Hand-over after the customer visit

The customer supplies robots to builders of welding cells. They want a six-axis arc welding robot arm that arrives complete with wire feeder, spool holder and torch, for gas-shielded welding of steel parts on jigs around it. They expect to take 600 a year.

What the cells ask of it:
- Reach of 1,437 mm from the upright axis to the wrist centre, so that it suits their cell layouts.
- 3 kg at the tool flange, torch and its mount included.
- At least 320° of turn about the upright axis.
- At least 180°/s on the three main axes and 360°/s on the three wrist axes.
- The wire tip should come back to within 0.1 mm.
- 220 A at 60 % duty, with 1.2 mm wire fed at up to 15 m/min.
- No more than 160 kg with a full spool, as some pedestals are light.

What it must fit:
- Four M16 bolts on a 250 mm square.
- Tool flange to ISO 9409-1-40-4-M6.
- S300 wire spools to EN ISO 544, and a Euro central torch connector.
- The builder's cabinets hold the 200 V servo amplifiers and the welding source. All motor and encoder lines must part at one plug on the base, so that an arm can be swapped quickly.

It works indoors among spatter, fume and grinding dust. The wire is live, and welding current must not find its way through the arm. When power fails, the arm must stay where it is, and it must still know its position the next morning. If the control runs away at full speed, shoulder and elbow must be stopped before the arm strikes itself.

Cell builders do their own servicing, so wearing parts and motors have to come out without taking the arm apart.

The designer's answer:

**What 3 kg at 1,437 mm means at each joint**

The reach splits into 150 mm from J1 to J2, 610 mm of lower arm, then a forearm axis 190 mm above the elbow and 650 mm long: 150 + 610 + √(190² + 650²) = 1,437 mm.

The shoulder decides most of the design. I estimate 13 kg for the lower arm and 37.7 kg beyond the elbow, feeder and payload included. The worst pose has the lower arm level and the forearm pitched down, because the tall feeder then swings ahead. J2 must hold 9.81 × (13 × 0.305 + 37.7 × 0.61 + 10.8) ≈ 370 N·m, where 10.8 kg·m is the most that the outer masses bring about the elbow. Every kilogram kept off the elbow counts, so the feeder's case is of aluminium, though it costs more to weld. In steel it would be 2.3 kg heavier, and J2 would hold 384 N·m of its rated 385 before any cable hangs on it.

**Where the welding gear rides**

| Choice | Taken | Alternative, and why it loses |
|---|---|---|
| Wire feeder | On the elbow | On the turret: the torch cable would have to span lower arm and forearm instead of about 0.7 m |
| Spool | On the turret, with a 1.8 m liner | On the elbow: a full spool of about 16 kg adds 9.81 × 16 × 0.61 = 96 N·m to J2 |
| J1 motor | Beside the axis, through gears | On the axis: it blocks the way of the harness |
| J5 and J6 motors | In the forearm, with belts | Behind the elbow: two nested shafts would have to run through J4 and along the forearm, and turning J4 would turn J5 and J6 too |
| Lower arm | Closed box | Open channel: far softer in twist |
| Welding lead | Outside the arm | Through J1: it would run beside the encoder pairs |

The spool's rim passes under 9 mm over the base's connector housing as J1 turns.

**Six drives**

J1 to J3 get cycloidal reducers, which bear shock and hold their own main bearings. J4 to J6 get lighter strain-wave units with crossed-roller bearings. For the wrist I put the whole 3 kg at the torch clamp, 258 mm ahead of the wrist centre and 103 mm off J6; the links' own weight comes on top.

| Axis | Ratio | Motor | Holding load, N·m | Joint rating, N·m | Motor speed at full joint speed, rpm |
|---|---|---|---|---|---|
| J1 | 111 | 1.2 kW | none | 340 | 4,163 of 4,500 |
| J2 | 121 | 1.2 kW | 370, or 392 with the hanging cables | 385 | 4,336 of 4,500 |
| J3 | 105 | 0.5 kW | 9.81 × 10.8 = 106 | 160 | 3,938 of 4,000 |
| J4 | 82.6 | 0.2 kW | 8.2, as for J5 | 35 | 5,851 of 6,000 |
| J5 | 75 | 0.1 kW | 3 × 9.81 × 0.278 = 8.2 | 16 | 5,313 of 6,000 |
| J6 | 50 | 0.1 kW | 3 × 9.81 × 0.103 = 3.0 | 5.4 | 5,208 of 6,000 |

Holding J2 takes 370 / 121 = 3.1 N·m of the motor's 4, and its reducer is rated at 412 N·m. That is enough without the hanging cables, but thin: an estimated 3 kg of them at 0.75 m adds 9.81 × 3 × 0.75 = 22 N·m, and 392 N·m is over the joint's rating. J1 only accelerates: 860 N·m peak on an estimated 50 kg·m² reaches 225°/s in about 0.23 s.

The J6 drive passes through the hollow J5 reducer on a slim shaft and turns the corner on a mitre pair. Bending J5 therefore turns J6 slightly, and the controller must cancel this.

**Links that stay stiff without weight**

The moving castings are aluminium A356. Iron is about 2.7 times as dense, and J2 has no torque for it. The base stands still, so it is grey iron.

The lower arm is a cored box, 61 mm deep between its faces, with 8 mm walls. At mid-length it encloses about 6,000 mm² on a 330 mm perimeter. Under 100 N·m it twists 100,000 × 500 × 330 / (4 × 6,000² × 8 × 26,000) ≈ 0.6 mrad over 500 mm. Its core stands in three holes, later bored to 36 mm and plugged.

The forearm is one casting with a 6 mm web between motor room and belt room. Gasketed covers are there to keep dust out of both, which a test must show.

**Wires through turning joints**

The harness rises through a 50 mm bore in J1. Its wires lie loose over 350 mm, so half a turn twists them 514°/m. The wrist wires pass J4 in a tube: 190° over 280 mm gives 679°/m, where the screened pairs bear 690. The tube runs on behind the elbow to win that length.

The welding lead, gas hose and control cable hang in loops outside, with a free metre of length for J1 to turn.

**Keeping the arc out of the arm**

The feeder case stands on four 20 mm insulators. Inside it, an 8 mm phenolic plate carries the feed motor and rolls, and the live wire comes in through an acetal guide. In the torch, a copper tube carries the current inside a silica sleeve, so the brass jacket is dead, and a phenolic bush insulates the torch from its clamp. The copper has π × 8.0 × 1.5 = 38 mm²; 220 A at 60 % heats like 170 A, or 4.5 A/mm².

The feed roll drives the wire on a 29.3 mm diameter: π × 0.0293 × 200 rpm = 18.4 m/min.

**Stopping a runaway**

Two degrees past each limit of J2 and J3, a cast lug on the lower arm meets a urethane pad on a dowelled steel block. A J2 pad holds 26 cm³ and takes about 340 J at half its thickness; the loaded arm brings an estimated 360 J. On J3 it is 67 against 71 J. Both pads go slightly past half, further if the motor still drives, and are renewed after a crash.

**Making 600 a year**

Sand casting suits this number: patterns are simple to change, and cores give closed sections. It asks for 1.5° draft and milled joint seats.

| Pieces | Material | Process |
|---|---|---|
| Base | Grey iron | Sand cast, milled |
| Turret, lower arm, elbow housing, forearm, wrist castings | A356 | Sand cast, milled |
| J1 and J4 gears, drive roll | 16MnCr5 | Turned, case-hardened, bores ground; gears hobbed |
| Stop blocks | C45 | Milled |
| Tool flange | C45 | Turned, drilled |
| J4 gear cover, torch arm and clamp | 6061-T6 | Milled |
| Pulleys, J6 housing, torch spacer | 6061-T6 | Turned, milled |
| Brackets, spool stay | Sheet steel | Laser cut, bent where needed |
| Feeder case and lid | 5052-H32 | Laser cut, bent; case spot welded |
| Forearm and belt covers | 5052-H32 | Laser cut; forearm cover bent |
| Torch neck and its conductor | Brass C260, copper | Sawn from tube, bent together |
| Torch body, neck collar, nozzle seat, tip holder; gas nozzle | Brass C360; copper | Turned |
| Feed plate, cleat | Phenolic | Milled |
| Spool hub, wire inlet and guide | Acetal | Turned |

Motors, reducers, belts, bearings, mitre gears, connectors, gas valve and feed motor are bought.

**Building and servicing it**

The J1 reducer is bolted to the turret, and both are lowered onto the base; the carrier's screws go in through the open foot. The J2 drive, lower arm, pre-built elbow, forearm and wrist follow. The connector plate goes on next, then torch, feeder and spool.

The J4 pinion is 48 mm across and its motor's seat 50 mm, so that motor comes out by its four screws. The wrist motors sit on slotted plates, which also tension the belts.

The motors of J2 and J3 take their brakes along, and the arm would drop. So the lower arm is first leaned ahead and the forearm levelled, and a strap round the forearm, 0.4 m ahead of the elbow, is hung taut from the hoist that swaps the arm. The other brakes stay on. The strap bears at most 392 / (0.61 + 0.4) = 388 N for J2 and 106 / 0.4 = 265 N for J3; one for 1 t is to come with the arm, but isn't in the parts list yet. A joint whose motor has died is strapped where it stopped, on the side to which it would fall. Taking out a motor of J4 to J6, or a belt, frees the wrist and torch, so these are first tied up or left hanging at their lowest.

**Check against the brief**

| Target | Verdict |
|---|---|
| Reach 1,437 mm | Met |
| 3 kg payload | Missed by the sum: with the hanging cables J2 must hold an estimated 392 N·m, and is rated at 385; to be tested after step 3 |
| 320° of turn | Met, 360° |
| 180 and 360°/s | Met by the gearing, at least 215 and 425°/s; to be tested on J2 under full load, where lifting at 215°/s briefly takes 392 × 3.75 rad/s = 1.5 kW, plus gear losses, from a 1.2 kW motor, whose maker must first confirm that overload at 4,336 rpm |
| 0.1 mm repeatability | To be tested |
| 220 A at 60 % | To be tested for torch heating; the 70 mm² lead is sized for 250 A |
| 15 m/min of wire | Met by calculation, 18.4 |
| 160 kg | Met: 130 kg with a part-used spool, about 138 with a full one |
| Bolts, flange, spool, torch connector | Met |
| One plug | Met: 53 of 72 poles used |
| Dust and spatter | To be tested |
| Arc kept out of the arm | Missed as yet: insulated at feeder, spool and torch, but its tight bend at J1 can crack the insulation of the live welding lead; to be tested after step 2, together with the torch cable within its limits |
| Holds and remembers position | Brakes on all six motors, battery-backed encoders; to be tested |
| Stopped before it strikes itself | Missed: the fixed stops end each joint's travel, but do not guard every pose of the two together, as below; step 1 is to cure it |
| Service without dismantling | Met for belts, pads, torch parts and motors, with the arm hung in its strap for those of J2 and J3; J3's pads are glued on in place, as the arm traps their block, and the cable hood is unscrewed first for J1's motor |

The trade-offs I accept, but for those that the steps below end:
- With J2 leaning back more than 19°, J3 must end at 90° back, or the feeder nears the J1 motor. Only the controller guards this; the fixed stop lies at 122°. The controller alone also keeps the folded forearm off the base when the lower arm is swung low ahead, as at J2 = 120° and J3 = 85°.
- J1 has no fixed stop, only tapped holes for one, so a runaway can turn it past 690 × 0.35 = 242°, where the harness's screened pairs are twisted too far. Step 4 adds the stop.
- With the wrist bent right up and back, the 32 mm torch cable would bend on 80 to 89 mm, under three diameters, and it allows J6 less than its two turns. So the controller limits J4, J5 and J6 to the bend and twist that the cable's maker allows, which costs some wrist travel. These limits are set before the first arm starts. The cable remains a wearing part.
- The welding lead flexes on about 52 mm radius at J1, tighter than the usual 66, and wears too.
- The largest standard spool, sagging on its hub, clears the base by under 5 mm.

Next steps. None is in the model that follows yet, and all hold up its release:

1. Move the stop lugs on the lower arm in until no pair of J2 and J3 angles lets the arm strike itself, even with pads crushed and motors driving. The angles are to be worked out; they must leave the full reach, and cost working room behind, low ahead and close in.
2. Give the welding lead a longer loop at J1, so that it never bends on less than 66 mm, and test it over the full turn. Its path and length are to be worked out.
3. Weigh all that J2 carries, hanging cables included, and lighten it further until J2 holds the 3 kg below its rating.
4. Give J1 a fixed stop that leaves at least 320° of turn and spares the harness. Its post and dog are to be drawn, and the tapped holes of one moved to the opposite side of the axis: as they lie now, the two would meet with J1 near zero.
5. Add the 1 t strap to the parts list.

design.py (build123d, millimetres) builds the pieces and their assembly, and ends with product, the parts list, where each made piece names the folder of its shop programs. Part 1 of 5:

FILE: design.py
"""Six-axis arc welding robot of 1437 mm reach, with wire feeder, spool and torch.

Each link has its own frame on its axis: x ahead, y to the motor side, z up.
"""
import functools
import math
from collections import defaultdict, namedtuple
from contextlib import contextmanager

from build123d import *


# ---------------------------------------------------------------- skeleton
SHOULDER_OUT, SHOULDER_UP = 150, 450
LOWER_ARM, ELBOW_RISE, FOREARM, FLANGE_OUT = 610, 190, 650, 96
J2_POSE, J3_POSE, J4_POSE, J5_POSE, J6_POSE = -19, 21.5, 20, 73, -20

BASE = Rot(0, 0, -90)
ARM = BASE * Pos(SHOULDER_OUT, 0, SHOULDER_UP) * Rot(0, J2_POSE, 0)
ELBOW = ARM * Pos(0, 0, LOWER_ARM) * Rot(0, J3_POSE, 0)
FORE = ELBOW * Pos(0, 0, ELBOW_RISE) * Rot(J4_POSE, 0, 0)
NOSE = FORE * Pos(FOREARM, 0, 0)
WRIST = NOSE * Rot(0, J5_POSE, 0)
HAND = WRIST * Rot(J6_POSE, 0, 0)

# ---------------------------------------------------------------- shop sizes
DRAFT = 1.5
LEAD = 0.5  # lead-in of seats and spigots
PLAY = 0.04  # a spigot in its H7 seat
DOWEL_SLIP, DOWEL_POSITION = 0.02, 0.02  # a dowel's room in the piece that slides onto it, and the zone of its holes
THIN, PLATE, SLAB = 1.52, 3.04, 4.76  # stock gauges
PITCH = {3: 0.5, 4: 0.7, 5: 0.8, 6: 1, 8: 1.25, 10: 1.5, 12: 1.75, 16: 2}
CLEAR = {3: 3.4, 4: 4.5, 5: 5.5, 6: 6.6, 8: 9, 10: 11, 12: 13, 16: 18}
COUNTERBORE = {3: 6.5, 4: 8, 5: 10, 6: 11, 8: 15, 10: 18}
SUNK_HEAD = {3: 6.72, 4: 8.96}  # ISO 10642
CLINCH = {3: 4.2, 4: 5.4, 5: 6.4}  # holes for self-clinching nuts
HEAVY_WASHER = {5: (15, 5.3, 2), 8: (21, 8.4, 4), 10: (25, 10.5, 4)}  # DIN 7349: outside, hole, thickness
LOCK_WASHER, RING_TERMINAL = (11, 6.4, 0.7), 1  # DIN 6798 as tightened, and the palm under it
MARK_WIDTH, MARK_DEPTH = 1.6, 1  # the notches by which the axes are mastered

# ---------------------------------------------------------------- catalogue units
Servo = namedtuple("Servo", "square flange spigot circle screw length cap shaft shaft_length")
BIG_SERVO = Servo(130, 12, 110, 145, 8, 142, 38, 19, 30)
ELBOW_SERVO = Servo(90, 10, 80, 100, 6, 135, 42, 14, 30)
ROLL_SERVO = Servo(60, 6, 50, 70, 4, 80, 20, 11, 20)
WRIST_SERVO = Servo(40, 5, 30, 46, 3, 70, 18, 8, 25)

Cyclo = namedtuple("Cyclo", "outer spigot circle screw count carrier carrier_circle carrier_screw carrier_count ratio")
J1_GEAR = Cyclo(200, 200, 182, 8, 8, 150, 124, 10, 8, 37)
J2_GEAR = Cyclo(160, 124, 144, 6, 12, 104, 78, 10, 8, 121)
J3_GEAR = Cyclo(136, 90, 122, 5, 12, 76, 58, 8, 8, 105)
CASE_WIDTH, CASE_SPIGOT, CARRIER_OUT = 22, 12, 36  # J2 and J3, from the case's seat
SEAT_Y = -50  # where both cases sit

# ---------------------------------------------------------------- base
FOOT, FOOT_HEIGHT, ANCHOR_SQUARE = 296, 18, 250
BASE_TOP, BASE_SEAT, BASE_CEILING, BASE_WALL = 222, 219, 203, 7
BASE_NECK, BASE_SKIRT = 214, 252
PANEL_X, PANEL_WIDTH, PANEL_LOW, PANEL_HIGH = -152, 164, 22, 180
TUBE_D, TUBE_BORE, TUBE_FLANGE, TUBE_TOP = 56, 50, 72, 338
BASE_PAD, ZERO_PIN = 202, (-126, -56)  # a pin of 8 drops through turret and base when J1 is at zero
EARTH_X, BASE_EARTH = -138, (-48, 43)  # a bare seat behind the connector plate

# ---------------------------------------------------------------- turret
DECK_D, DECK_LOW, DECK_SEAT, DECK_TOP = 220, 280, 283, 325
J1_MODULE, J1_WHEEL, J1_PINION = 1.5, 102, 34
J1_CENTRES, J1_BEARING = J1_MODULE * (J1_WHEEL + J1_PINION) / 2, 165
J1_PAD, J1_MESH, J1_FACE, GEAR_ROOF = 335, 296, 14, 313
J2_PAD, TURRET_PARTING, COLLAR_Y, WALL_FRONT, WALL_TOP = -20, -22, 4, 228, 543
COLLAR_FOOT, COLLAR_SILL = 52, J1_PAD + 4  # below the J2 axis the collar deepens toward the deck, and braces the wall
RIB_REAR, RIB_FRONT, RIB_TOP = 70, 81, 460  # braces the wall behind the J2 motor
EYE = (198, TURRET_PARTING, 551)
STAY_Y = 126

# ---------------------------------------------------------------- lower arm
ARM_HUB, ARM_FACE, ARM_PARTING = -74, -80, -124
ARM_WEB, ARM_BACK, BACK_TAPER, ARM_WALL, HUB_WALL = -102, -141, 30, 8, 15
SHOULDER_R, ELBOW_R, ARM_GATE = 83, 76, 91.1
HUB_BOSSES = (160, 130)  # they pass inside the stop blocks
CORE_HOLES, CORE_HOLE = [(24, 180), (23, 315), (9, 452)], 36

# ---------------------------------------------------------------- end stops: lugs on the lower arm meet pads on a dowelled block of turret and elbow
# The controller's limits. J3 has 205 degrees, or 455 from the level with J2's share; while J2 leans back by more than 19 it ends at -90, clear of the J1 motor.
J2_RANGE, J3_RANGE = (-90, 160), (-120, 85)
OVERRUN = 2  # degrees from a limit to its pad
# The pads stop the loaded arm from full speed, at about half their thickness. They are renewed after a crash.
Stop = namedtuple("Stop", "centre bearing half inner outer pad rim top dowel dowels screw length screws")  # half: the angle from its middle to a pad's face
J2_STOP = Stop((SHOULDER_OUT, SHOULDER_UP), 238, 38, 84, 118, 32, 129, -54, 16, ((-28, 114), (28, 114)), 10, 35, ((-12, 97), (0, 117), (12, 97)))
J3_STOP = Stop((0, 0), 25, 32, 72, 90, 18, 94, -62, 12, ((0, 82),), 8, 30, ((-17, 83), (17, 83)))
STOP_HIGH, STOP_GRIP, DOWEL_LENGTH, DOWEL_SEAT = 28, 17, 36, 18
Lug = namedtuple("Lug", "stop start end foot")
J2_REAR, J2_AHEAD = J2_STOP.bearing - J2_STOP.half + J2_RANGE[0] - OVERRUN, J2_STOP.bearing + J2_STOP.half + J2_RANGE[1] + OVERRUN - 360
J3_REAR, J3_AHEAD = J3_STOP.bearing + J3_STOP.half - J3_RANGE[0] + OVERRUN, J3_STOP.bearing - J3_STOP.half - J3_RANGE[1] - OVERRUN + 360
J2_LUGS = [Lug(J2_STOP, J2_AHEAD, J2_REAR, ARM_FACE - 10)]
J3_LUGS = [Lug(J3_STOP, J3_REAR, J3_REAR + 22, ARM_PARTING), Lug(J3_STOP, J3_AHEAD - 26, J3_AHEAD, ARM_FACE - 10)]
LUG_WALL = 16  # of the box under the J2 lug
J2_MARK, J3_MARK = 100, 255

# ---------------------------------------------------------------- elbow
J3_PAD, ELBOW_PARTING, GUARD_Y = -25, -27, 88
GUARD_SHIM = (15, 5.5, 1)  # under the guard's foot: outside, hole, and the mean gap that it is peeled to
ELBOW_REAR, ELBOW_STEP, ELBOW_FRONT, ELBOW_HALF, ELBOW_TOP = 54, 80, 144, 69, 284
J4_SEAT, J4_CASE, J4_OUTPUT = 112, 110, 85
J4_MODULE, J4_WHEEL, J4_PINION, J4_BEARING = 1, 76, 46, 235  # the pinion passes the motor's seat
J4_CENTRES = J4_MODULE * (J4_WHEEL + J4_PINION) / 2
J4_MESH, J4_FACE, GEAR_COVER = 58, 10, 10
J4_MARK = 112.5
GUARD_END, GUARD_D, GUARD_BORE, GUARD_SEAT = -84, 17, 12.7, 22  # the tube in which the wrist's wires twist
STRAIN_RATIO = 50

# ---------------------------------------------------------------- forearm and wrist
ROOT, ROOT_WALL, DRUM_END, BEAM_END = 154, 168, 330, 535
DRUM_D, BEAM_HALF, BEAM_NEAR, BEAM_FAR, BEAM_WALL = 116, 49, -12, -91, 6
WEB_NEAR, WEB_FAR = -41, -47
NOSE_R, NOSE_FACE, NOSE_FLOOR, NOSE_FLANGE = 51, -47, -55, 12
BELT_PITCH, BELT_WIDTH, SMALL_TEETH, LARGE_TEETH = 5, 9, 20, 30  # HTD 5M
J5_MOTOR, J6_MOTOR = (300, -50), (235, -62)  # x and y of their flanges, for belts of 825 and 930
J5_BELT, J6_BELT = -62, -82
J5_OUTPUT, CUP_SEAT, CUP_FACE, CUP_R = 80, -25, -16, 51
J6_SEAT, J6_NOSE, WRIST_D = 46, 80, 90
J6_RIM_GAP = 0.4
MITRE_TEETH, MITRE_BACK = 20, 20  # module 1
FLANGE_D, FLANGE_THICK, FLANGE_SEAT, FLANGE_HEADS = 66, 15, -12.5, -9.2
FLANGE_NOSE, FLANGE_RECESS, FLANGE_STEP = 50, 25, 6  # ISO 9409-1-40-4-M6: h8, H7, and the depth of both
COVER_BEND = 14
GASKET, GASKET_GAP = 3, 2  # closed-cell foam, free and as the spacers squeeze it

# ---------------------------------------------------------------- torch
SPACER_D, SPACER_FLANGE, SPACER_FACE, SPACER_END = 46, 70, 6, 246
TORCH_AT, TORCH_TILT = (258, 103), 18
CLAMP_HALF, CLAMP_DEPTH, CLAMP_THICK, CLAMP_BORE, CLAMP_REACH = 27, 22, 25, 30, 100
CLAMP_BEVEL, CLAMP_SEAT = (13, 8), 11  # the cap's corners, and its screws' seats
NECK_D, NECK_KNEE, NECK_R, NECK_BEND, NECK_END = 15.875, 88, 100, 15, 26
Layer = namedtuple("Layer", "d wall start end")  # start from the middle of the clamp, end from the end of the jacket
JACKET = Layer(NECK_D, 1.5, 1.5, 0)
SLEEVE, CONDUCTOR = Layer(12.8, 1.6, -1.5, 2), Layer(9.525, 1.5, -11.5, 29)
NOZZLE_D, NOZZLE_SEAT, NOZZLE_END = 24, 4, 76  # from the end of the jacket
NOZZLE_THREAD, THREAD_END, HOLDER_START, TIP_SEAT = 20, 16, 21, 48
HOSE_THREAD, HOSE_STUB, TORCH_KEY, BRAZING_GAP = 14, 16, (3, -12, 8), 0.125

# ---------------------------------------------------------------- wire feeder and spool
INSULATOR = 20
FEEDER = ELBOW * Pos(-50, 40, ELBOW_TOP + SLAB + INSULATOR)
CASE_X, CASE_Y, CASE_HIGH, CASE_CHAMFER, LID_SEAM = 140, 75, 202, 25, 16
WIRE_Y, WIRE_Z, WIRE_D = 29, 107, 1.2
ROLL_X, ROLL_D = -68, 30
FEED_BACK, FEED_PLATE, LEVER_Y, LEVER_THICK = 1, 8, 10.7, 12.7
LIP_HIGH, LATCH_TRAVEL = 25, 6
LEVER_PIVOT, SPRING_X, SPRING_FOOT, SPRING_FITTED = (-112, 128), -24, 136, 24
ROD_REACH, ROD_LENGTH, ROD_D, CUP_DROP, CUP_RISE = 44, 84, 6.2, 0.5, 4
LEVER_OPEN, ROD_OPEN = 25, 50
SPOOL_AT, SPOOL_Y, SPOOL_D, SPOOL_WIDTH, SPOOL_BORE, SPOOL_PIN = (-98, 340), 155, 300, 100, 52, 44.5  # EN ISO 544 S300; the largest, 305 across, swings clear over the base
STAY_LEAN, STAY_TOP, STAY_WIDTH, STAY_THICK = 32, (-360, 528), 56, 6.35


# ================================================================ places and outlines
WAY = {"+X": (1, 0, 0), "-X": (-1, 0, 0), "+Y": (0, 1, 0), "-Y": (0, -1, 0), "+Z": (0, 0, 1), "-Z": (0, 0, -1)}


def polar(r, angle, centre=(0, 0)):
    return (centre[0] + r * math.cos(math.radians(angle)), centre[1] + r * math.sin(math.radians(angle)))


def ring(circle, count, start=0, centre=(0, 0)):
    return [polar(circle / 2, start + 360 * k / count, centre) for k in range(count)]


def grid(us, vs):
    return [(u, v) for u in us for v in vs]


def across(axis, level):
    """The plane square to an axis; points on it are (y, z), (x, z) or (x, y)."""
    return {"X": Plane.YZ.offset(level), "Y": Plane.XZ.offset(-level), "Z": Plane.XY.offset(level)}[axis]


def spots(way, level, points=((0, 0),), x=None):
    """Places on a face that looks that way."""
    x = WAY[x or ("+Y" if way[1] == "X" else "+X")]
    return [Plane(across(way[1], level).from_local_coords(p), x, WAY[way]).location for p in points]


def spot(way, level, point=(0, 0), x=None):
    return spots(way, level, [point], x)[0]


def sunk(places, depth):
    return [at * Pos(0, 0, -depth) for at in places]


def under(frame, places):
    return [frame * at for at in places]


def wrap(circles):
    """The face that a string makes, led anticlockwise round circles (u, v, r); a negative r is a hollow."""
    spans = []
    for (u0, v0, r0), (u1, v1, r1) in zip(circles, circles[1:] + circles[:1]):
        lean = math.asin(max(-1, min(1, (r1 - r0) / math.hypot(u1 - u0, v1 - v0))))
        side = math.degrees(math.atan2(v1 - v0, u1 - u0) - lean) - 90
        spans.append((polar(r0, side, (u0, v0)), polar(r1, side, (u1, v1)), side))
    edges = []
    for (u, v, r), before, after in zip(circles, spans[-1:] + spans, spans):
        if r:
            turn = (after[2] - before[2]) % 360 - (360 if r < 0 else 0)
            edges.append(Edge.make_three_point_arc(before[1], polar(r, before[2] + turn / 2, (u, v)), after[0]))
        edges.append(Edge.make_line(after[0], after[1]))
    return Face(Wire(edges))


def outline(corners):
    """A polygon (u, v) or (u, v, corner radius)."""
    if sum(a[0] * b[1] - b[0] * a[1] for a, b in zip(corners, corners[1:] + corners[:1])) < 0:
        corners = corners[::-1]
    circles = []
    for before, here, after in zip(corners[-1:] + corners, corners, corners[1:] + corners[:1]):
        r = here[2] if len(here) > 2 else 0
        a, b = (Vector(before[:2]) - Vector(here[:2])).normalized(), (Vector(after[:2]) - Vector(here[:2])).normalized()
        centre = Vector(here[:2]) + ((a + b) * (r / abs(a.cross(b).Z)) if r else Vector())
        circles.append((centre.X, centre.Y, -math.copysign(r, a.cross(b).Z)))
    return wrap(circles)


def oblong(u0, u1, v0, v1, r=0):
    return outline([(u0, v0, r), (u1, v0, r), (u1, v1, r), (u0, v1, r)])


def disc(d, centre=(0, 0)):
    return Face(Wire([Edge.make_circle(d / 2, Plane((*centre, 0)))]))


def octagon(flats, diagonal, r=0, centre=(0, 0), turn=0):
    a, b = flats / 2, diagonal / math.sqrt(2) - flats / 2
    reach, half = math.hypot(a, b), math.degrees(math.atan2(b, a))
    return outline([(*polar(reach, turn + 90 * k + s * half, centre), r) for k in range(4) for s in (-1, 1)])


def hexagon(flats):
    return outline(ring(flats / math.cos(math.pi / 6), 6))


def prism(axis, face, start, end):
    return Solid.extrude(across(axis, start) * face, Vector(WAY["+" + axis]) * (end - start))


def drafted(axis, face, start, end, edge=0, angle=DRAFT):
    """A prism that narrows from start to end, with its far edge rounded."""
    solid = Solid.extrude_taper(face if face.normal_at().Z > 0 else -face, (0, 0, abs(end - start)), angle)
    if edge:
        solid = solid.fillet(edge, solid.faces().sort_by(Axis.Z)[-1].edges())
    return across(axis, start) * (solid if (end > start) == (axis != "Y") else solid.mirror(Plane.XY))


def spun(profile, at=Location()):
    """A solid of revolution from (diameter, z) or (diameter, z, corner radius)."""
    face = Plane.XZ * outline([(p[0] / 2, *p[1:]) for p in profile])
    return at * Solid.revolve(face, 360, Axis.Z)


def tube(outer, bore, start, end, at=Location()):
    return spun([(bore, start), (outer, start), (outer, end), (bore, end)], at)


# ================================================================ machined features
Cut = namedtuple("Cut", "kind places d depth more")
CUTS = defaultdict(list)  # the features of each piece, by its function's name
_building = []


def piece(make):
    """Builds a piece once, and keeps the list of its features."""
    @functools.cache
    @functools.wraps(make)
    def built(*sizes):
        _building.append(CUTS[(make.__name__, *sizes)])
        part = make(*sizes)
        _building.pop()
        return part
    return built


def features(make, *sizes):
    make(*sizes)
    return CUTS[(make.__name__, *sizes)]


def note(kind, places=(), d=0, depth=0, **more):
    _building[-1].append(Cut(kind, list(places), d, depth, more))


def remove(*solids):
    add(list(solids), mode=Mode.SUBTRACT)


def point_length(d):
    return d / 2 * math.tan(math.radians(20))


def drill(places, d, depth, blind=False):
    note("drill", places, d, depth, blind=blind)
    tip = point_length(d) if blind else 0
    remove(*under_each(spun([(0, 0), (d, 0), (d, -depth), (0, -depth - tip)]), places))


def tap(places, size, depth, through=False):
    note("tap", places, size, depth, through=through)
    core, deep = round(size - PITCH[size] + 0.01, 1), depth + 3 * PITCH[size]
    end = [(0, -depth)] if through else [(core, -depth), (core, -deep), (0, -deep - point_length(core))]
    remove(*under_each(spun([(0, 0), (size, 0), (size, -depth), *end]), places))


def bore(places, d, depth, seat=False, lead=None):
    """A flat-bottomed bore; a seat is H7 and has a lead-in."""
    lead = LEAD * seat if lead is None else lead
    note("bore", places, d, depth, seat=seat, lead=lead)
    mouth = [(d + 2 * lead, 0), (d, -lead)] if lead else [(d, 0)]
    remove(*under_each(spun([(0, 0), *mouth, (d, -depth), (0, -depth)]), places))


def screw_holes(places, size, grip, head=0):
    """Clearance holes under the screws' heads, counterbored so far if head is given."""
    if head:
        bore(sunk(places, -head), COUNTERBORE[size], head)
    drill(places, CLEAR[size], grip)


def countersink(places, size):
    note("countersink", places, size)
    remove(*under_each(spun([(0, 0), (SUNK_HEAD[size], 0), (0, -SUNK_HEAD[size] / 2)]), places))


def slot(way, level, ends, width, depth):
    """A slot with round ends, between their centres."""
    note("slot", spots(way, level, ends), width, depth)
    remove(prism(way[1], wrap([(*p, width / 2) for p in ends]), level, level - depth if way[0] == "+" else level + depth))


def zero_mark(way, level, angle, radii, centre=(0, 0)):
    """A radial notch that lines up with one on the next link when the joint is at zero"""
    slot(way, level, [polar(r, angle, centre) for r in radii], MARK_WIDTH, MARK_DEPTH)


def keyseat(shaft, width, start, length):
    """DIN 6885 A, on +X."""
    slot("+X", shaft / 2, [(0, start + width / 2), (0, start + length - width / 2)], width, 0.6 * width)


def grease_port(at, face, reach):
    """A spot-faced M8 port, drilled on into its grease room."""
    bore(sunk([at], -face), 14, face)
    tap([at], 8, 10)
    drill([at], 6.8, reach)


def turned(outside, inside=()):
    """The turned blank about Z: (diameter, z) along the outside and along the bore, both with z rising."""
    note("turn", outside=list(outside), inside=list(inside))
    add(spun([*outside, *(list(inside)[::-1] or [(0, outside[-1][1]), (0, outside[0][1])])]))


def thread(size, start, end, male=True, pitch=None):
    """A thread on the turning axis, from its mouth."""
    note("thread", d=size, start=start, end=end, male=male, pitch=pitch or PITCH[size])


def under_each(solid, places):
    return [at * solid for at in places]


def gear_outline(module, teeth, backlash):
    """Involute teeth of 20 degrees, one of them on +X."""
    pitch = module * teeth / 2
    base, root, tip = pitch * math.cos(math.radians(20)), pitch - 1.25 * module, pitch + module
    involute = lambda r: math.degrees(math.tan(a := math.acos(min(1, base / r))) - a)
    half = lambda r: 90 / teeth - math.degrees(backlash / 2 / pitch) + involute(pitch) - involute(r)
    low, edges = max(base, root), []
    for k in range(teeth):
        mid = 360 * k / teeth
        for side in (-1, 1):
            edges.append(Edge.make_three_point_arc(*(polar(r, mid + side * half(r)) for r in (low, (low + tip) / 2, tip))))
            if low > root:
                edges.append(Edge.make_line(*(polar(r, mid + side * half(r)) for r in (root, low))))
        edges.append(Edge.make_three_point_arc(*(polar(tip, mid + s * half(tip)) for s in (-1, 0, 1))))
        edges.append(Edge.make_line(polar(root, mid + half(root)), polar(root, mid + 360 / teeth - half(root))))
    return Face(Wire(edges))


def hob(module, teeth, start, end):
    backlash = 0.08 * module
    note("hob", module=module, teeth=teeth, start=start, end=end, backlash=backlash)
    gaps = Face(disc(module * (teeth + 4)).outer_wire(), [gear_outline(module, teeth, backlash).outer_wire()])
    remove(prism("Z", gaps, start, end))


def groove(d, start, end):
    note("groove", d=d, start=start, end=end)
    remove(tube(2 * d, d, start, end))


def keyway(width, reach, start, end):
    note("keyway", width=width, reach=reach, start=start, end=end)
    remove(prism("Z", oblong(0, reach, -width / 2, width / 2), start, end))


class Panel:
    """One flat face of a sheet-metal piece. The sheet lies above its plane; flanges fold off its edges."""

    def __init__(self, plane, face, thickness, flat=Location(), root=None):
        self.plane, self.face, self.thickness, self.flat, self.root = plane, face, thickness, flat, root or self
        self.windows, self.panels, self.bends = [], [], []
        self.root.panels.append(self)
        add(self.solid(face))
        if not root:
            note("sheet", root=self)

    def solid(self, face):
        return Solid.extrude(self.plane * face, self.plane.z_dir * self.thickness)

    def cut(self, *faces):
        self.windows += faces
        remove(*map(self.solid, faces))
        return self

    def holes(self, d, points):
        return self.cut(*(disc(d, p) for p in points))

    def pierce(self, d, places):
        """Holes in line with places of the piece."""
        return self.holes(d, [tuple(self.plane.to_local_coords(at.position))[:2] for at in places])

    def flange(self, a, b, angle, face, radius=None):
        """Folds a flange off the edge a to b, which has this panel on its right. The flange's u runs from a along the edge, v away from the bend."""
        t, radius = self.thickness, radius or self.thickness
        k = 0.38 if radius <= t else 0.43 if radius <= 3 * t else 0.5
        length, allowance = math.dist(a, b), math.radians(abs(angle)) * (radius + k * t)
        edge = Pos(*a) * Rot(0, 0, math.degrees(math.atan2(b[1] - a[1], b[0] - a[0])))
        pivot = t + radius if angle > 0 else -radius
        zone = Solid.revolve(Plane.XZ * oblong(0, length, 0, t), abs(angle), Axis((0, 0, pivot), (angle, 0, 0)))
        add(self.plane.location * edge * zone)
        self.root.bends.append((self.flat * edge, length, allowance, angle, radius, k))
        folded = self.plane.location * edge * Pos(0, 0, pivot) * Rot(angle, 0, 0) * Pos(0, 0, -pivot)
        return Panel(Plane(folded), face, t, self.flat * edge * Pos(0, allowance), self.root)


# ================================================================ screw patterns, each in its link's frame
def servo_holes(servo, centre=(0, 0), turn=0):
    return ring(servo.circle, 4, 45 + turn, centre)


def case_holes(gear, centre=(0, 0)):
    return ring(gear.circle, gear.count, 0, centre)


def carrier_holes(gear, centre=(0, 0)):
    return ring(gear.carrier_circle, gear.carrier_count, 0, centre)


def stop_seat(stop):
    """On the joint's axis, with y toward the middle of the block."""
    return spot("-Y", SEAT_Y, stop.centre) * Rot(0, 0, stop.bearing - 90)


def stop_holes(stop):
    bore(under(stop_seat(stop), spots("+Z", 0, stop.dowels)), stop.dowel, DOWEL_SEAT, seat=True)
    tap(under(stop_seat(stop), spots("+Z", 0, stop.screws)), stop.screw, stop.length - STOP_GRIP + 2.5)


SHOULDER = (SHOULDER_OUT, SHOULDER_UP)
J1_MOTOR = polar(J1_CENTRES, J1_BEARING)
J4_AXIS = (0, ELBOW_RISE)
J4_MOTOR = polar(J4_CENTRES, J4_BEARING, J4_AXIS)

ANCHOR_HOLES, PIN_HOLES = grid(*[(-ANCHOR_SQUARE / 2, ANCHOR_SQUARE / 2)] * 2), grid((-90, 90), (-126, 126))
ANCHORS = spots("+Z", FOOT_HEIGHT - 2, ANCHOR_HOLES)
PANEL_SCREWS = spots("-X", PANEL_X, grid((-71, 71), (34, 101, 168)))
BASE_SCREWS = spots("-Z", BASE_CEILING + 2, carrier_holes(J1_GEAR))
DECK_HOLES = ring(J1_GEAR.circle, J1_GEAR.count, J1_BEARING + 180 / J1_GEAR.count)  # two of them straddle the pinion
STAY_SCREWS = spots("+Y", STAY_Y, [(-134, 305), (-98, 301), (-62, 305)])
HOOD_HOLES = [(58, 398), (60, 426)]
HOOD_SCREWS = spots("+Y", TURRET_PARTING - 1, HOOD_HOLES)  # from the motor side, as the J2 lug passes over the hood's foot
DECK_GREASE = spot("+Z", DECK_TOP - 3, polar(66, 58))
J1_OUTLET, J2_OUTLET = spot("-Y", 3 - DECK_D / 2, (-8, 298)), spot("-X", 54, (-32, 468))
DECK_CLIP_SCREW = (-104, -62)

ARM_HUBS = ((0, SHOULDER_R, J2_GEAR, J2_LUGS), (LOWER_ARM, ELBOW_R, J3_GEAR, J3_LUGS))
ARM_FIXTURE_HOLES = [p for height, _, gear, _ in ARM_HUBS for p in ring(gear.carrier + 21, 2, 0, (0, height))]
ARM_CLIP_SCREWS = [(56, 250), (48, 380), (-4, 250), (-12, 380)]
ARM_GREASE = spots("-Y", ARM_WEB, [(0, 0), (0, LOWER_ARM)])

J4_CASE_HOLES = ring(97, 8, 22.5)
J4_OUTPUT_HOLES = ring(66, 8, 22.5)
SEAL_RING_HOLES = ring(124, 8)
GEAR_COVER_SCREWS = spots("-X", ELBOW_REAR, [(-46, 234), (0, 246), (46, 234), (52, 162), (22, 132), (-60, 182), (-37, 100)])
FEEDER_SCREWS = spots("+Z", ELBOW_TOP, grid((68, 128), (-12, 20)))
GUARD_SCREWS = spots("+Y", GUARD_Y, [(67, 80), (67, 65)])
ELBOW_BRACKET_SCREWS = spots("-Y", SEAT_Y, [(106, 49), (96, 58)])
GUARD_FOOT_SCREW = spot("-Y", SEAT_Y, (96, 37))
GUARD_FOOT = GUARD_FOOT_SCREW * Pos(0, 0, SEAT_Y - ELBOW_PARTING - GUARD_SHIM[2])
J4_INLET_Z, J4_PORT_X, ELBOW_SIDE = 222, 65, 98
ELBOW_GREASE = spot("+X", ELBOW_STEP - 4, (83, J4_INLET_Z))
J4_CROSS_PLUG, J4_OUTLET = spot("+Y", ELBOW_SIDE, (J4_PORT_X, J4_INLET_Z - 2)), spot("+Y", ELBOW_SIDE - 2, (J4_PORT_X, 176))
J3_OUTLET = spot("-X", -64, (-35.5, 15))

BEAM_COVER_SCREWS = spots("+Y", BEAM_NEAR, grid((354, 498), (-41, 41)))
BELT_COVER_SCREWS = spots("-Y", BEAM_FAR, grid((176, 354, 470), (-41, 41)))
USER_HOLES = spots("-Z", -BEAM_HALF, grid((198, 284), (-15, -55)))
NOSE_COVER_BEARINGS = (-100, -35, 35, 100)
NOSE_COVER_SCREWS = spots("-Y", BEAM_FAR, [polar(NOSE_R - 8, a) for a in NOSE_COVER_BEARINGS])
NOSE_HOLES, NOSE_INNER_HOLES = grid((-19, -29), (-26, 26)), grid((-74,), (-34, 34))
NOSE_SCREWS = spots("+X", BEAM_END - FOREARM + NOSE_FLANGE - 1, NOSE_HOLES)
NOSE_DOWELS = grid((-27,), (-12, 12))
J5_CASE_HOLES = ring(52, 8, 22.5)
J5_THREADS, J5_THROUGH = ring(72, 8, 90), ring(72, 8, -22.5)  # the J5 output has threads and plain holes in turn
CUP_HOLES, CUP_THREADS = J5_THREADS[:5], J5_THROUGH[:2]  # under the J6 barrel the screws come from behind
J6_CASE_HOLES = [polar(32.5, a) for a in (60, 120, 240, 300)]
MOTOR_PLATE_HOLES = grid((-22, 22), (-32, 32))
WRIST_GREASE = spot("-Z", -60, (25, 6))
WRIST_OUTLET = spot("-X", -18.5)
GEAR_COVER_DOWELS = [(-26, 250), (74, 200)]
FLANGE_DOWEL = (0, 20)


def plate_screws(motor):
    return spots("-Y", motor[1], [(motor[0] + u, v) for u, v in MOTOR_PLATE_HOLES])


# ================================================================ base
@functools.cache
def base_body():
    half, side = FOOT / 2, PANEL_WIDTH / 2 + 4
    foot = [(half, half - 58, 10), (half, half, 22), (half - 58, half, 10), (half - 76, half - 14, 20), (76 - half, half - 14, 20)]
    with BuildPart() as body:
        corners = [(*polar(math.hypot(u, v), math.degrees(math.atan2(v, u)) + 90 * k), r) for k in range(4) for u, v, r in foot]
        add(drafted("Z", outline(corners), 0, FOOT_HEIGHT, 3))
        add(spun([(0, 0), (BASE_SKIRT, 0), (BASE_NECK, BASE_TOP - 6, 6), (BASE_NECK - 16, BASE_TOP), (0, BASE_TOP)]))
        add(drafted("Z", oblong(PANEL_X - 20, -40, -side, side, 12), 0, PANEL_HIGH + 4, 6))
        add(drafted("Z", oblong(-138, -80, -66, 30, 6), PANEL_HIGH, BASE_PAD))  # pad for the zero pin and a J1 stop
        remove(prism("X", oblong(-100, 100, -1, 200), PANEL_X, PANEL_X - 30))
    return body.part


@functools.cache
def base_room():
    with BuildPart() as room:
        add(spun([(0, -5), (BASE_SKIRT - 2 * BASE_WALL + 1, -5), (BASE_NECK - 2 * BASE_WALL + 2, BASE_CEILING, 12), (0, BASE_CEILING)]))
        add(prism("X", oblong(-62, 62, PANEL_LOW + 8, PANEL_HIGH - 8, 10), PANEL_X - 10, -60))
        add(prism("X", oblong(-74, 74, PANEL_LOW - 8, PANEL_HIGH - 4, 10), PANEL_X + 18, -60))
        remove(prism("X", oblong(-90, BASE_EARTH[0] + 9, PANEL_LOW - 4, BASE_EARTH[1] + 9, 8), EARTH_X - 2, EARTH_X + 18))  # earth boss
    return room.part


@piece
def make_base():
    with BuildPart() as base:
        add(base_body())
        remove(base_room())
        bore(spots("+Z", BASE_TOP), J1_GEAR.carrier, BASE_TOP - BASE_SEAT, seat=True)
        bore(spots("+Z", BASE_SEAT), TUBE_FLANGE + 1, 4)
        bore(spots("+Z", BASE_SEAT - 4), TUBE_D, BASE_SEAT - 4 - BASE_CEILING + 1, seat=True)
        screw_holes(spots("+Z", BASE_SEAT, carrier_holes(J1_GEAR)), J1_GEAR.carrier_screw, BASE_SEAT - BASE_CEILING)
        bore(sunk(BASE_SCREWS, -2), COUNTERBORE[J1_GEAR.carrier_screw], 2)
        bore(spots("+Z", BASE_PAD, [ZERO_PIN]), 8, 12, seat=True)
        tap(spots("+Z", BASE_PAD, grid((-126,), (-18, 18))), 10, 15)  # for a stop post, where a cell allows J1 less than its full turn
        bore(sunk(ANCHORS, -2), 32, 2, lead=LEAD)
        drill(spots("-Z", 0, ANCHOR_HOLES), CLEAR[16], FOOT_HEIGHT)
        drill(spots("-Z", 0, PIN_HOLES), 8, FOOT_HEIGHT)  # for the pins that locate it on its floor plate
        tap(PANEL_SCREWS, 5, 11)
        bore(spots("-X", EARTH_X - 2, [BASE_EARTH]), 22, 2)
        tap(spots("-X", EARTH_X, [BASE_EARTH]), 6, 12)
    return base.part


def both_ways(axis, face, parting, reach=160):
    """A slab that tapers to both sides of a parting."""
    return drafted(axis, face, parting, parting + reach).fuse(drafted(axis, face, parting, parting - reach))


# ================================================================ turret
@functools.cache
def turret_body():
    p = TURRET_PARTING
    wall = outline([(40, DECK_LOW - 10), (112, DECK_LOW - 10), (WALL_FRONT, 398, 25), (WALL_FRONT, 522, 16), (208, WALL_TOP, 12), (76, WALL_TOP, 14), (56, 500, 30), (40, 350, 30)])
    rib = [(RIB_REAR, COLLAR_SILL, 12), (RIB_REAR, RIB_TOP, 4), (RIB_FRONT, RIB_TOP, 4), (RIB_FRONT, COLLAR_SILL, 20)]
    collar = outline([(0, COLLAR_SILL), *rib, (158, COLLAR_SILL, 20), (WALL_FRONT - 8, 401, 18), (WALL_FRONT - 8, 510, 10), (202, WALL_TOP - 19, 8), (170, WALL_TOP - 19, 20), (150, WALL_TOP - 9, 20), (0, WALL_TOP - 9)])
    pad = outline([(-184, p), (-150, 108, 22), (-20, 77, 12), (-14, p), (-20, -60, 10), (-108, -84, 20), (-180, -36, 8)])
    with BuildPart() as deck:
        add(spun([(0, DECK_LOW), (DECK_D, DECK_LOW), (DECK_D, DECK_TOP + 1, 12), (0, DECK_TOP + 1)]))
        add(both_ways("Y", oblong(-200, 200, 200, DECK_TOP), p), mode=Mode.INTERSECT)
    with BuildPart() as rim:
        add(drafted("Y", wall, p, COLLAR_FOOT + 5))
        add(prism("X", outline([(p, DECK_LOW), (COLLAR_FOOT, DECK_LOW), (COLLAR_Y, SHOULDER_UP, 100), (COLLAR_Y, WALL_TOP), (p, WALL_TOP)]), 0, WALL_FRONT + 5), mode=Mode.INTERSECT)
        front = [edge for face in rim.faces() if face.normal_at().Y > 0.5 for edge in face.edges()]
        fillet([edge for edge in front if front.count(edge) == 1 and edge.center().Z > DECK_LOW + 1], 3)
    with BuildPart() as body:
        add(drafted("Y", wall, p, SEAT_Y))
        add(rim.part)
        add(spun([(0, -18), (28, -18), (28, -3), (25, 0), (0, 0)], Pos(*EYE)))
        remove(drafted("Y", collar, COLLAR_Y + 1, p, 2), drafted("Y", collar, COLLAR_Y + 1, COLLAR_FOOT, angle=-DRAFT))
        add(drafted("Y", octagon(BIG_SERVO.square, 162, 4, SHOULDER), p, J2_PAD))
        add(deck.part)
        add(prism("Z", pad, DECK_LOW, J1_PAD))
        add(drafted("Y", oblong(-148, -48, DECK_LOW + 6, DECK_TOP - 2, 12), 60, STAY_Y))  # boss for the spool stay
        add(drafted("Y", oblong(WALL_FRONT - 8, WALL_FRONT + 6, 460, 486, 3), p, SEAT_Y))  # pad on the front edge
        remove(prism("Z", oblong(-200, 200, -200, 200), DECK_LOW, 200))
    return body.part


@functools.cache
def turret_rooms():
    """The J1 gear room with the pinion's well, and the way through the J2 wall"""
    gears = spun([(0, DECK_LOW - 8), (162, DECK_LOW - 8), (162, GEAR_ROOF, 3), (0, GEAR_ROOF)])
    well = spun([(0, DECK_LOW + 11), (62, DECK_LOW + 11, 3), (62, GEAR_ROOF + 3, 3), (104, GEAR_ROOF + 3, 4), (104, J1_PAD - 5), (0, J1_PAD - 5)], Pos(*J1_MOTOR))
    return gears.fuse(well), tube(BIG_SERVO.spigot - 8, 0, SEAT_Y - 8, J2_PAD + 8, spot("+Y", 0, SHOULDER))


@piece
def make_turret():
    with BuildPart() as turret:
        add(turret_body())
        remove(*turret_rooms())
        bore(spots("-Z", DECK_LOW), J1_GEAR.spigot + 0.1, DECK_SEAT - DECK_LOW, seat=True)  # a milled seat of this size needs more play
        bore(spots("-Z", GEAR_ROOF), 70, 8, seat=True)  # for the lip seal
        bore(spots("-Z", GEAR_ROOF + 8), TUBE_D + 4, J1_PAD - GEAR_ROOF - 2)
        tap(spots("-Z", DECK_SEAT, DECK_HOLES), J1_GEAR.screw, 18)
        tap(spots("-Z", DECK_LOW, grid((-146,), (-18, 18))), 10, 20)  # for the dog that meets a J1 stop post
        bore(spots("-Z", DECK_LOW, [ZERO_PIN]), 8, J1_PAD - DECK_LOW + 0.5, seat=True)
        bore(spots("+Z", J1_PAD, [J1_MOTOR]), BIG_SERVO.spigot, 6, seat=True)
        tap(spots("+Z", J1_PAD, servo_holes(BIG_SERVO, J1_MOTOR, J1_BEARING)), BIG_SERVO.screw, 15)
        tap(spots("+Z", J1_PAD, [DECK_CLIP_SCREW]), 5, 12)
        bore(sunk([DECK_GREASE], -4), 16, 4)
        tap([DECK_GREASE], 8, DECK_TOP - 3 - GEAR_ROOF, through=True)
        grease_port(J1_OUTLET, 4, 29)
        grease_port(J2_OUTLET, 4, 52)
        tap([Pos(*EYE)], 10, 19.5)
        bore(spots("-Y", SEAT_Y, [SHOULDER]), J2_GEAR.spigot, CASE_SPIGOT + 1, seat=True)
        tap(spots("-Y", SEAT_Y, case_holes(J2_GEAR, SHOULDER)), J2_GEAR.screw, 17)
        screw_holes(spots("-Y", SEAT_Y, HOOD_HOLES), 5, TURRET_PARTING - SEAT_Y)
        bore(sunk(HOOD_SCREWS, -1), 14, 1)
        stop_holes(J2_STOP)
        zero_mark("-Y", SEAT_Y, J2_MARK, (J2_GEAR.outer / 2 + 1, J2_GEAR.outer / 2 + 18), SHOULDER)
        bore(spots("+Y", J2_PAD, [SHOULDER]), BIG_SERVO.spigot, 6, seat=True)
        tap(spots("+Y", J2_PAD, servo_holes(BIG_SERVO, SHOULDER)), BIG_SERVO.screw, 16)
        tap(STAY_SCREWS, 8, 18)
    return turret.part


# ================================================================ lower arm
def arm_outline(inset=0):
    circles = [(0, 0, SHOULDER_R), (-308, 235, 400), (160, 525, -100), (0, LOWER_ARM, ELBOW_R), (-156, 512, -100), (-162, 232, -128), (-2, 82, 80)]
    return wrap([(u, v, r - inset) for u, v, r in circles])


def stop_lug(lug):
    """A sector of a ring about a hub, with draft on its sides and ends."""
    inner, outer, top, slope = lug.stop.inner, lug.stop.outer, lug.stop.top - 1, math.tan(math.radians(DRAFT))
    spread = math.degrees(slope * ((top + ARM_FACE) / 2 - lug.foot) / outer)
    ends = outline([(0, 0), *(polar(2 * outer, a) for a in (lug.start - spread, lug.end + spread))])
    section = [(inner - 8, lug.foot), (outer + slope * (top - lug.foot), lug.foot), (outer, top, 1.5), (inner, top, 1.5), (inner - 0.7, ARM_HUB), (inner - 8, ARM_HUB)]
    hoop = spun([(2 * r, *rest) for r, *rest in section], spot("+Y", 0))
    return (hoop & drafted("Y", ends, lug.foot, top + 1)).solid()


def screw_pad(gear):
    return gear.carrier_circle + HEAVY_WASHER[gear.carrier_screw][0] + 3


@functools.cache
def lower_arm_body():
    """A closed box between two hubs."""
    with BuildPart() as body:
        add(drafted("Y", arm_outline(), ARM_PARTING, ARM_FACE, 10))
        add(drafted("Y", arm_outline(), ARM_PARTING, ARM_BACK, angle=BACK_TAPER))
        for (height, _, _, lugs), d in zip(ARM_HUBS, HUB_BOSSES):
            add(spun([(0, -18), (d + 2, -18), (d, 0, 3), (0, 0)], spot("+Y", ARM_HUB, (0, height))))
            add([Pos(0, 0, height) * stop_lug(lug) for lug in lugs])
    return body.part


def lower_arm_cups():
    """The hubs are cupped from behind, for the carriers' screws"""
    cups, mouth = [], ARM_WEB - ARM_BACK + 6
    for height, r, gear, _ in ARM_HUBS:
        pad, cup = screw_pad(gear), 2 * (r - HUB_WALL)
        cups.append(spun([(0, 0), (pad, 0), (pad + 3, -3, 1), (cup - 3, -3, 4), (cup, mouth), (0, mouth)], spot("-Y", ARM_WEB, (0, height))))
    return cups


@functools.cache
def lower_arm_room():
    """The hollow of the box; its core stands in the three plugged holes"""
    knee = ARM_PARTING + 2
    with BuildPart() as room:
        add(drafted("Y", arm_outline(ARM_WALL), knee, ARM_FACE - ARM_WALL, 4))
        add(drafted("Y", arm_outline(ARM_WALL), knee, ARM_BACK + ARM_WALL, 4, BACK_TAPER))
        add(prism("Y", oblong(-150, 150, 55, LOWER_ARM - 55), ARM_BACK, ARM_FACE), mode=Mode.INTERSECT)
        remove(*(prism("Y", disc(2 * (r - HUB_WALL + ARM_WALL + 1), (0, height)), ARM_BACK, ARM_FACE) for height, r, _, _ in ARM_HUBS))
        remove(prism("X", outline([(ARM_FACE, 0), (ARM_FACE - LUG_WALL, 0), (ARM_FACE - LUG_WALL, J2_STOP.outer + 4), (ARM_FACE, J2_STOP.outer + 68)]), -150, 150))
        add([prism("Y", disc(CORE_HOLE - 5, p), knee, ARM_FACE + 4) for p in CORE_HOLES])
    return room.part


@piece
def make_lower_arm():
    with BuildPart() as arm:
        add(lower_arm_body())
        remove(lower_arm_room(), *lower_arm_cups())
        remove(prism("Y", oblong(ARM_GATE, 150, 0, LOWER_ARM), ARM_BACK, ARM_FACE))  # where the gate is milled off
        web = SEAT_Y - CARRIER_OUT - ARM_WEB
        for (height, _, gear, _), stop, mark in zip(ARM_HUBS, (J2_STOP, J3_STOP), (J2_MARK, J3_MARK)):
            centre = (0, height)
            bore(spots("+Y", ARM_HUB, [centre]), gear.carrier, ARM_HUB - ARM_WEB - web, seat=True)
            screw_holes(spots("+Y", ARM_WEB + web, carrier_holes(gear, centre)), gear.carrier_screw, web)
            tap(spots("+Y", ARM_WEB + web, [centre]), 8, web, through=True)  # grease inlet
            zero_mark("+Y", stop.top - 1, mark, (stop.inner, stop.outer), centre)
        bore(spots("+Y", ARM_FACE, CORE_HOLES), CORE_HOLE, ARM_WALL + 1, seat=True)
        drill(spots("-Y", ARM_WEB, ARM_FIXTURE_HOLES), CLEAR[6], ARM_HUB - ARM_WEB)
        tap(spots("-Y", ARM_BACK, ARM_CLIP_SCREWS), 5, ARM_WALL + 2, through=True)
    return arm.part


# ================================================================ end stops
def pad_frame(stop, side):
    """y runs outward along the face that the lug meets."""
    return Rot(0, 0, side * stop.half)


def stop_outline(stop):
    (u0, v0, _), (u1, v1, _) = ((pad_frame(stop, -1) * Pos(-stop.pad, r)).position for r in (stop.inner - 2, stop.outer + 2))
    side = [(u0, v0, 1), (u1, v1, 2), (u1 - 10, stop.rim, 6)]
    return outline(side + [(-u, v, r) for u, v, r in side[::-1]])


def stop_block(stop):
    """The dowels take the blow, the screws its prying; z = 0 on the casting."""
    add(prism("Z", stop_outline(stop), 0, STOP_HIGH))
    bore(spots("+Z", STOP_HIGH, stop.dowels), stop.dowel + DOWEL_SLIP, STOP_HIGH + 0.5, seat=True)
    screw_holes(spots("+Z", STOP_GRIP, stop.screws), stop.screw, STOP_GRIP, head=STOP_HIGH - STOP_GRIP)


@piece
def make_j2_stop_block():
    with BuildPart() as part:
        stop_block(J2_STOP)
    return part.part


@piece
def make_j3_stop_block():
    with BuildPart() as part:
        stop_block(J3_STOP)
    return part.part


@piece
def make_stop_pad(stop):
    with BuildPart() as part:
        add(prism("Z", oblong(-stop.pad / 2, stop.pad / 2, stop.inner, stop.outer), SEAT_Y - stop.top, STOP_HIGH))
    return part.part


# ================================================================ elbow housing
def elbow_back():
    return outline([(ELBOW_PARTING, 90), (8, 118, 12), (52, 124, 12), (ELBOW_SIDE, 164, 12), (ELBOW_SIDE, 238, 12), (54, ELBOW_TOP), (-30, ELBOW_TOP), (-72, 234, 12), (-72, 112, 16), (-52, 92, 12)])

@functools.cache
def elbow_body():
    h, z, p = ELBOW_HALF, ELBOW_RISE, ELBOW_PARTING
    barrel = outline([(p, z - h - 3), (32, z - h, 8), (h, z - 34, 8), (h, z + 36, 8), (34, ELBOW_TOP), (p, ELBOW_TOP), (-h, z + 34, 8), (-h, z - 34, 8)])
    web = wrap([(0, 0, J3_GEAR.outer / 2 + 1), (62, -6, 22), (104, 50, 14), (70, 62, 12)])
    neck = wrap([(0, 0, J3_GEAR.outer / 2), (60, -4, 20), (114, 64, 14), (116, 150, 12), (ELBOW_REAR + 12, 150, 10), (ELBOW_REAR - 12, 86, -14)])
    pedestal = oblong(ELBOW_REAR + 3, ELBOW_FRONT - 2, 56, 160, 6)
    with BuildPart() as haunch:  # under the pedestal, behind the guard
        add(drafted("Y", oblong(ELBOW_REAR + 4, ELBOW_STEP, -30, 70), p, 56))
        add(prism("X", outline([(p, -16), (p + 4, -15), (46, 52), (46, 60), (p, 60)]), ELBOW_REAR, ELBOW_FRONT), mode=Mode.INTERSECT)
    with BuildPart() as cove:  # at the front of the same corner
        add(drafted("Y", outline([(104, 40), (112, 40), (122, 60), (104, 60)]), p, p + 14))
        add(prism("X", outline([(p - 1, 44), (p, 54, 8), (p + 12, 54), (p + 12, 60), (p - 1, 60)]), ELBOW_REAR, ELBOW_FRONT), mode=Mode.INTERSECT)
    with BuildPart() as shoulder:
        add(drafted("Y", pedestal, p, 58))
        add(prism("X", outline([(40, 86), (57, 86), (57, 93), (46, 110), (40, 110)]), ELBOW_REAR, ELBOW_FRONT), mode=Mode.INTERSECT)
    with BuildPart() as flange:
        add(prism("X", elbow_back(), ELBOW_REAR, ELBOW_STEP + 5))
        add(both_ways("Y", oblong(0, ELBOW_STEP, 0, 400), p), mode=Mode.INTERSECT)
    with BuildPart() as body:
        add(prism("X", barrel, ELBOW_REAR, ELBOW_FRONT))
        add(flange.part)
        add(drafted("Y", pedestal, p, 50, 4))
        add(drafted("Y", neck, p, SEAT_Y + 2, 3))  # carries the J3 web up the far side into the barrel
        add([haunch.part, cove.part, shoulder.part])
        add(drafted("Y", oblong(ELBOW_REAR + 2, ELBOW_FRONT - 1, 53, 96, 7), p, 58, 4))
        add(drafted("Y", web, p, SEAT_Y))
        add(drafted("Y", octagon(ELBOW_SERVO.square, 118, 4), p, J3_PAD))
        add(drafted("Y", wrap([(67, 65, 8), (67, 80, 8)]), 50, GUARD_Y))  # lug for the guard
    return body.part


def elbow_window(grow=0):
    return oblong(84 - grow, ELBOW_FRONT - 10 + grow, 78 - grow, 116 + grow, 10 + grow)


@functools.cache
def elbow_room():
    """The J4 gear room, and the way of the welding leads through the pedestal"""
    with BuildPart() as room:
        add(spun([(0, ELBOW_REAR - 8), (88, ELBOW_REAR - 8), (88, ELBOW_REAR + 24, 2), (112, ELBOW_REAR + 27, 3), (112, J4_SEAT - 22, 3), (88, J4_SEAT - 17, 2), (88, ELBOW_FRONT + 8), (0, ELBOW_FRONT + 8)], spot("+X", 0, J4_AXIS)))
        add(spun([(0, ELBOW_REAR - 8), (58, ELBOW_REAR - 8), (58, ELBOW_REAR + 19, 2), (0, ELBOW_REAR + 19)], spot("+X", 0, J4_MOTOR)))
        add(prism("Y", elbow_window(), SEAT_Y - 6, 30))
        add(prism("X", oblong(-4, 42, 78, 113, 8), ELBOW_REAR - 8, ELBOW_FRONT - 16))
    return room.part


@piece
def make_elbow_housing():
    with BuildPart() as elbow:
        add(elbow_body())
        remove(elbow_room())
        bore(spots("-Y", SEAT_Y), J3_GEAR.spigot, CASE_SPIGOT + 1, seat=True)
        bore(spots("-Y", SEAT_Y + CASE_SPIGOT + 1), ELBOW_SERVO.spigot, J3_PAD - SEAT_Y - CASE_SPIGOT + 3, seat=True, lead=0)
        tap(spots("-Y", SEAT_Y, case_holes(J3_GEAR)), J3_GEAR.screw, 16)
        tap(ELBOW_BRACKET_SCREWS, 5, 12)
        stop_holes(J3_STOP)
        zero_mark("-Y", SEAT_Y, J3_MARK, (J3_GEAR.outer / 2 - 4, J3_GEAR.outer / 2 + 2))
        grease_port(J3_OUTLET, 5, 30)
        screw_holes([GUARD_FOOT_SCREW], 5, ELBOW_PARTING - SEAT_Y)
        tap(spots("+Y", J3_PAD, servo_holes(ELBOW_SERVO)), ELBOW_SERVO.screw, 12)
        tap(GUARD_SCREWS, 5, 12)
        bore(spots("+X", ELBOW_FRONT, [J4_AXIS]), J4_CASE, ELBOW_FRONT - J4_SEAT, seat=True)
        tap(under(spot("+X", J4_SEAT, J4_AXIS), spots("+Z", 0, J4_CASE_HOLES)), 4, 11)
        tap(under(spot("+X", ELBOW_FRONT, J4_AXIS), spots("+Z", 0, SEAL_RING_HOLES)), 4, 10)
        bore(sunk([ELBOW_GREASE], -3), 24, 3)
        tap([ELBOW_GREASE], 8, 11)
        tap([J4_CROSS_PLUG], 8, 10)
        drill([J4_CROSS_PLUG], 6.8, 66, blind=True)  # leads from the inlet into the gear room
        grease_port(J4_OUTLET, 3, 58)
        tap(GEAR_COVER_SCREWS, 5, 12)
        bore(spots("-X", ELBOW_REAR, GEAR_COVER_DOWELS), 5, 6.3, seat=True)
        tap(FEEDER_SCREWS, 8, 18)
    return elbow.part


# ================================================================ forearm
@functools.cache
def forearm_body():
    with BuildPart() as body:
        add(tube(DRUM_D, 0, ROOT, DRUM_END + COVER_BEND, spot("+X", 0, x="-Y")))
        add(prism("Z", outline([(0, -80), (400, -80), (400, BEAM_NEAR), (DRUM_END, BEAM_NEAR, COVER_BEND), (DRUM_END, 80), (0, 80)]), -BEAM_HALF, BEAM_HALF), mode=Mode.INTERSECT)
        add(prism("X", oblong(BEAM_FAR, BEAM_NEAR, -BEAM_HALF, BEAM_HALF), ROOT, BEAM_END))
    return body.part


@functools.cache
def forearm_room():
    """Motor room and belt room on the two sides of the web"""
    half, end = BEAM_HALF - BEAM_WALL, BEAM_END - 14
    bosses = lambda screws, start, stop: [prism("Y", disc(14, (at.position.X, at.position.Z)), start, stop) for at in screws]
    with BuildPart() as room:
        add(tube(DRUM_D - 2 * BEAM_WALL, 0, ROOT_WALL, DRUM_END + 20, spot("+X", 0, x="-Y")))
        add(prism("X", oblong(WEB_NEAR, 80, -half, half, 3), 0, 600), mode=Mode.INTERSECT)
        add(prism("X", oblong(WEB_NEAR, BEAM_NEAR + 8, -half, half, 3), ROOT_WALL, end))
        add(prism("X", oblong(BEAM_FAR - 8, WEB_FAR, -half, half, 3), ROOT + 8, end))
        add(prism("X", oblong(BEAM_FAR - 8, NOSE_FLOOR, -27, 27, 3), end - 5, BEAM_END + 8))
        remove(*bosses(BEAM_COVER_SCREWS, WEB_NEAR - 1, 0), *bosses(BELT_COVER_SCREWS, WEB_FAR + 1, BEAM_FAR - 9))
        for x, y in (J5_MOTOR, J6_MOTOR):
            add(prism("Y", oblong(x - 23, x + 23, -23, 23, 3), WEB_FAR - 1, WEB_NEAR + 1))
            add(prism("Y", oblong(x - 15, x + 15, -35, 35, 3), WEB_FAR - 1, WEB_NEAR + 1))
            remove(*(prism("Y", disc(12, (x + u, v)), WEB_FAR + 1, y) for u, v in MOTOR_PLATE_HOLES))
    return room.part


@piece
def make_forearm():
    with BuildPart() as forearm:
        add(forearm_body())
        remove(forearm_room())
        bore(spots("-X", ROOT), J4_OUTPUT, 2, seat=True)
        bore(spots("-X", ROOT + 2), 35, 6, seat=True)  # for the lip seal
        bore(spots("-X", ROOT + 8), 20, ROOT_WALL - ROOT - 7)
        screw_holes(spots("-X", ROOT + 2, J4_OUTPUT_HOLES), 5, ROOT_WALL - ROOT - 2)
        zero_mark("-X", ROOT, J4_MARK, (BEAM_HALF - 2, DRUM_D / 2 - 3))
        tap(spots("+X", BEAM_END, NOSE_HOLES), 5, 14, through=True)
        screw_holes(spots("+X", BEAM_END, NOSE_INNER_HOLES), 5, 14)
        bore(spots("+X", BEAM_END, NOSE_DOWELS), 5, 7, seat=True)
        tap(BEAM_COVER_SCREWS + BELT_COVER_SCREWS, 4, 10)
        tap(plate_screws(J5_MOTOR), 4, WEB_NEAR - J5_MOTOR[1], through=True)
        tap(plate_screws(J6_MOTOR), 4, 10)
        tap(USER_HOLES, 6, BEAM_WALL, through=True)  # for the user's equipment
    return forearm.part


# ================================================================ wrist
def nose_outline(inset=0, back=BEAM_END - FOREARM - 20):
    side = [(-60, 86, -44), (BEAM_END - FOREARM + 10, BEAM_HALF - 14, 14), (back + 9, BEAM_HALF - 9, 9)]
    return wrap([(u, v, r - inset) for u, v, r in [(0, 0, NOSE_R), *side, *((u, -v, r) for u, v, r in side[::-1])]])


@functools.cache
def wrist_base_body():
    back = BEAM_END - FOREARM
    with BuildPart() as body:
        add(drafted("Y", nose_outline(), BEAM_FAR, NOSE_FACE - 2, 4))
        add(drafted("Y", oblong(back - 20, back + NOSE_FLANGE + 2, 0.5 - BEAM_HALF, BEAM_HALF - 0.5, 8), BEAM_FAR, BEAM_NEAR, 4))
        add(drafted("Y", oblong(back - 60, back + 36, -32, 32, 24), NOSE_FACE - 4, BEAM_NEAR - 6, angle=30))  # gusset
        add(drafted("Y", disc(66), NOSE_FACE - 4, NOSE_FACE))
        remove(prism("X", oblong(-120, 20, -80, 80), back, back - 80))
    return body.part


@functools.cache
def wrist_base_room():
    """The belt room"""
    back = BEAM_END - FOREARM
    with BuildPart() as room:
        add(prism("Y", nose_outline(BEAM_WALL + 1), BEAM_FAR - 8, NOSE_FLOOR))
        remove(*(prism("Y", oblong(back - 30, back + 16, 27 * s, 70 * s, 4), BEAM_FAR - 9, 0) for s in (-1, 1)))
        remove(*(prism("Y", disc(13, (at.position.X, at.position.Z)), BEAM_FAR - 9, 0) for at in NOSE_COVER_SCREWS))
    return room.part


@piece
def make_wrist_base():
    back = BEAM_END - FOREARM
    with BuildPart() as nose:
        add(wrist_base_body())
        remove(wrist_base_room())
        bore(spots("+Y", NOSE_FACE), 40, NOSE_FACE - NOSE_FLOOR + 1, seat=True)
        screw_holes(spots("-Y", NOSE_FLOOR + 3.5, J5_CASE_HOLES), 3, 7, head=3.5)
        screw_holes(spots("-X", back, NOSE_HOLES), 5, NOSE_FLANGE + 1)
        bore(sunk(NOSE_SCREWS, -4), COUNTERBORE[6], 4)
        zero_mark("+Y", NOSE_FACE - 2, 90, (NOSE_R - 12, NOSE_R - 1))
        tap(spots("-X", back, NOSE_INNER_HOLES), 5, 16, through=True)
        bore(spots("-X", back, NOSE_DOWELS), 5 + DOWEL_SLIP, 7, seat=True)
        tap(NOSE_COVER_SCREWS, 4, 10)
    return nose.part
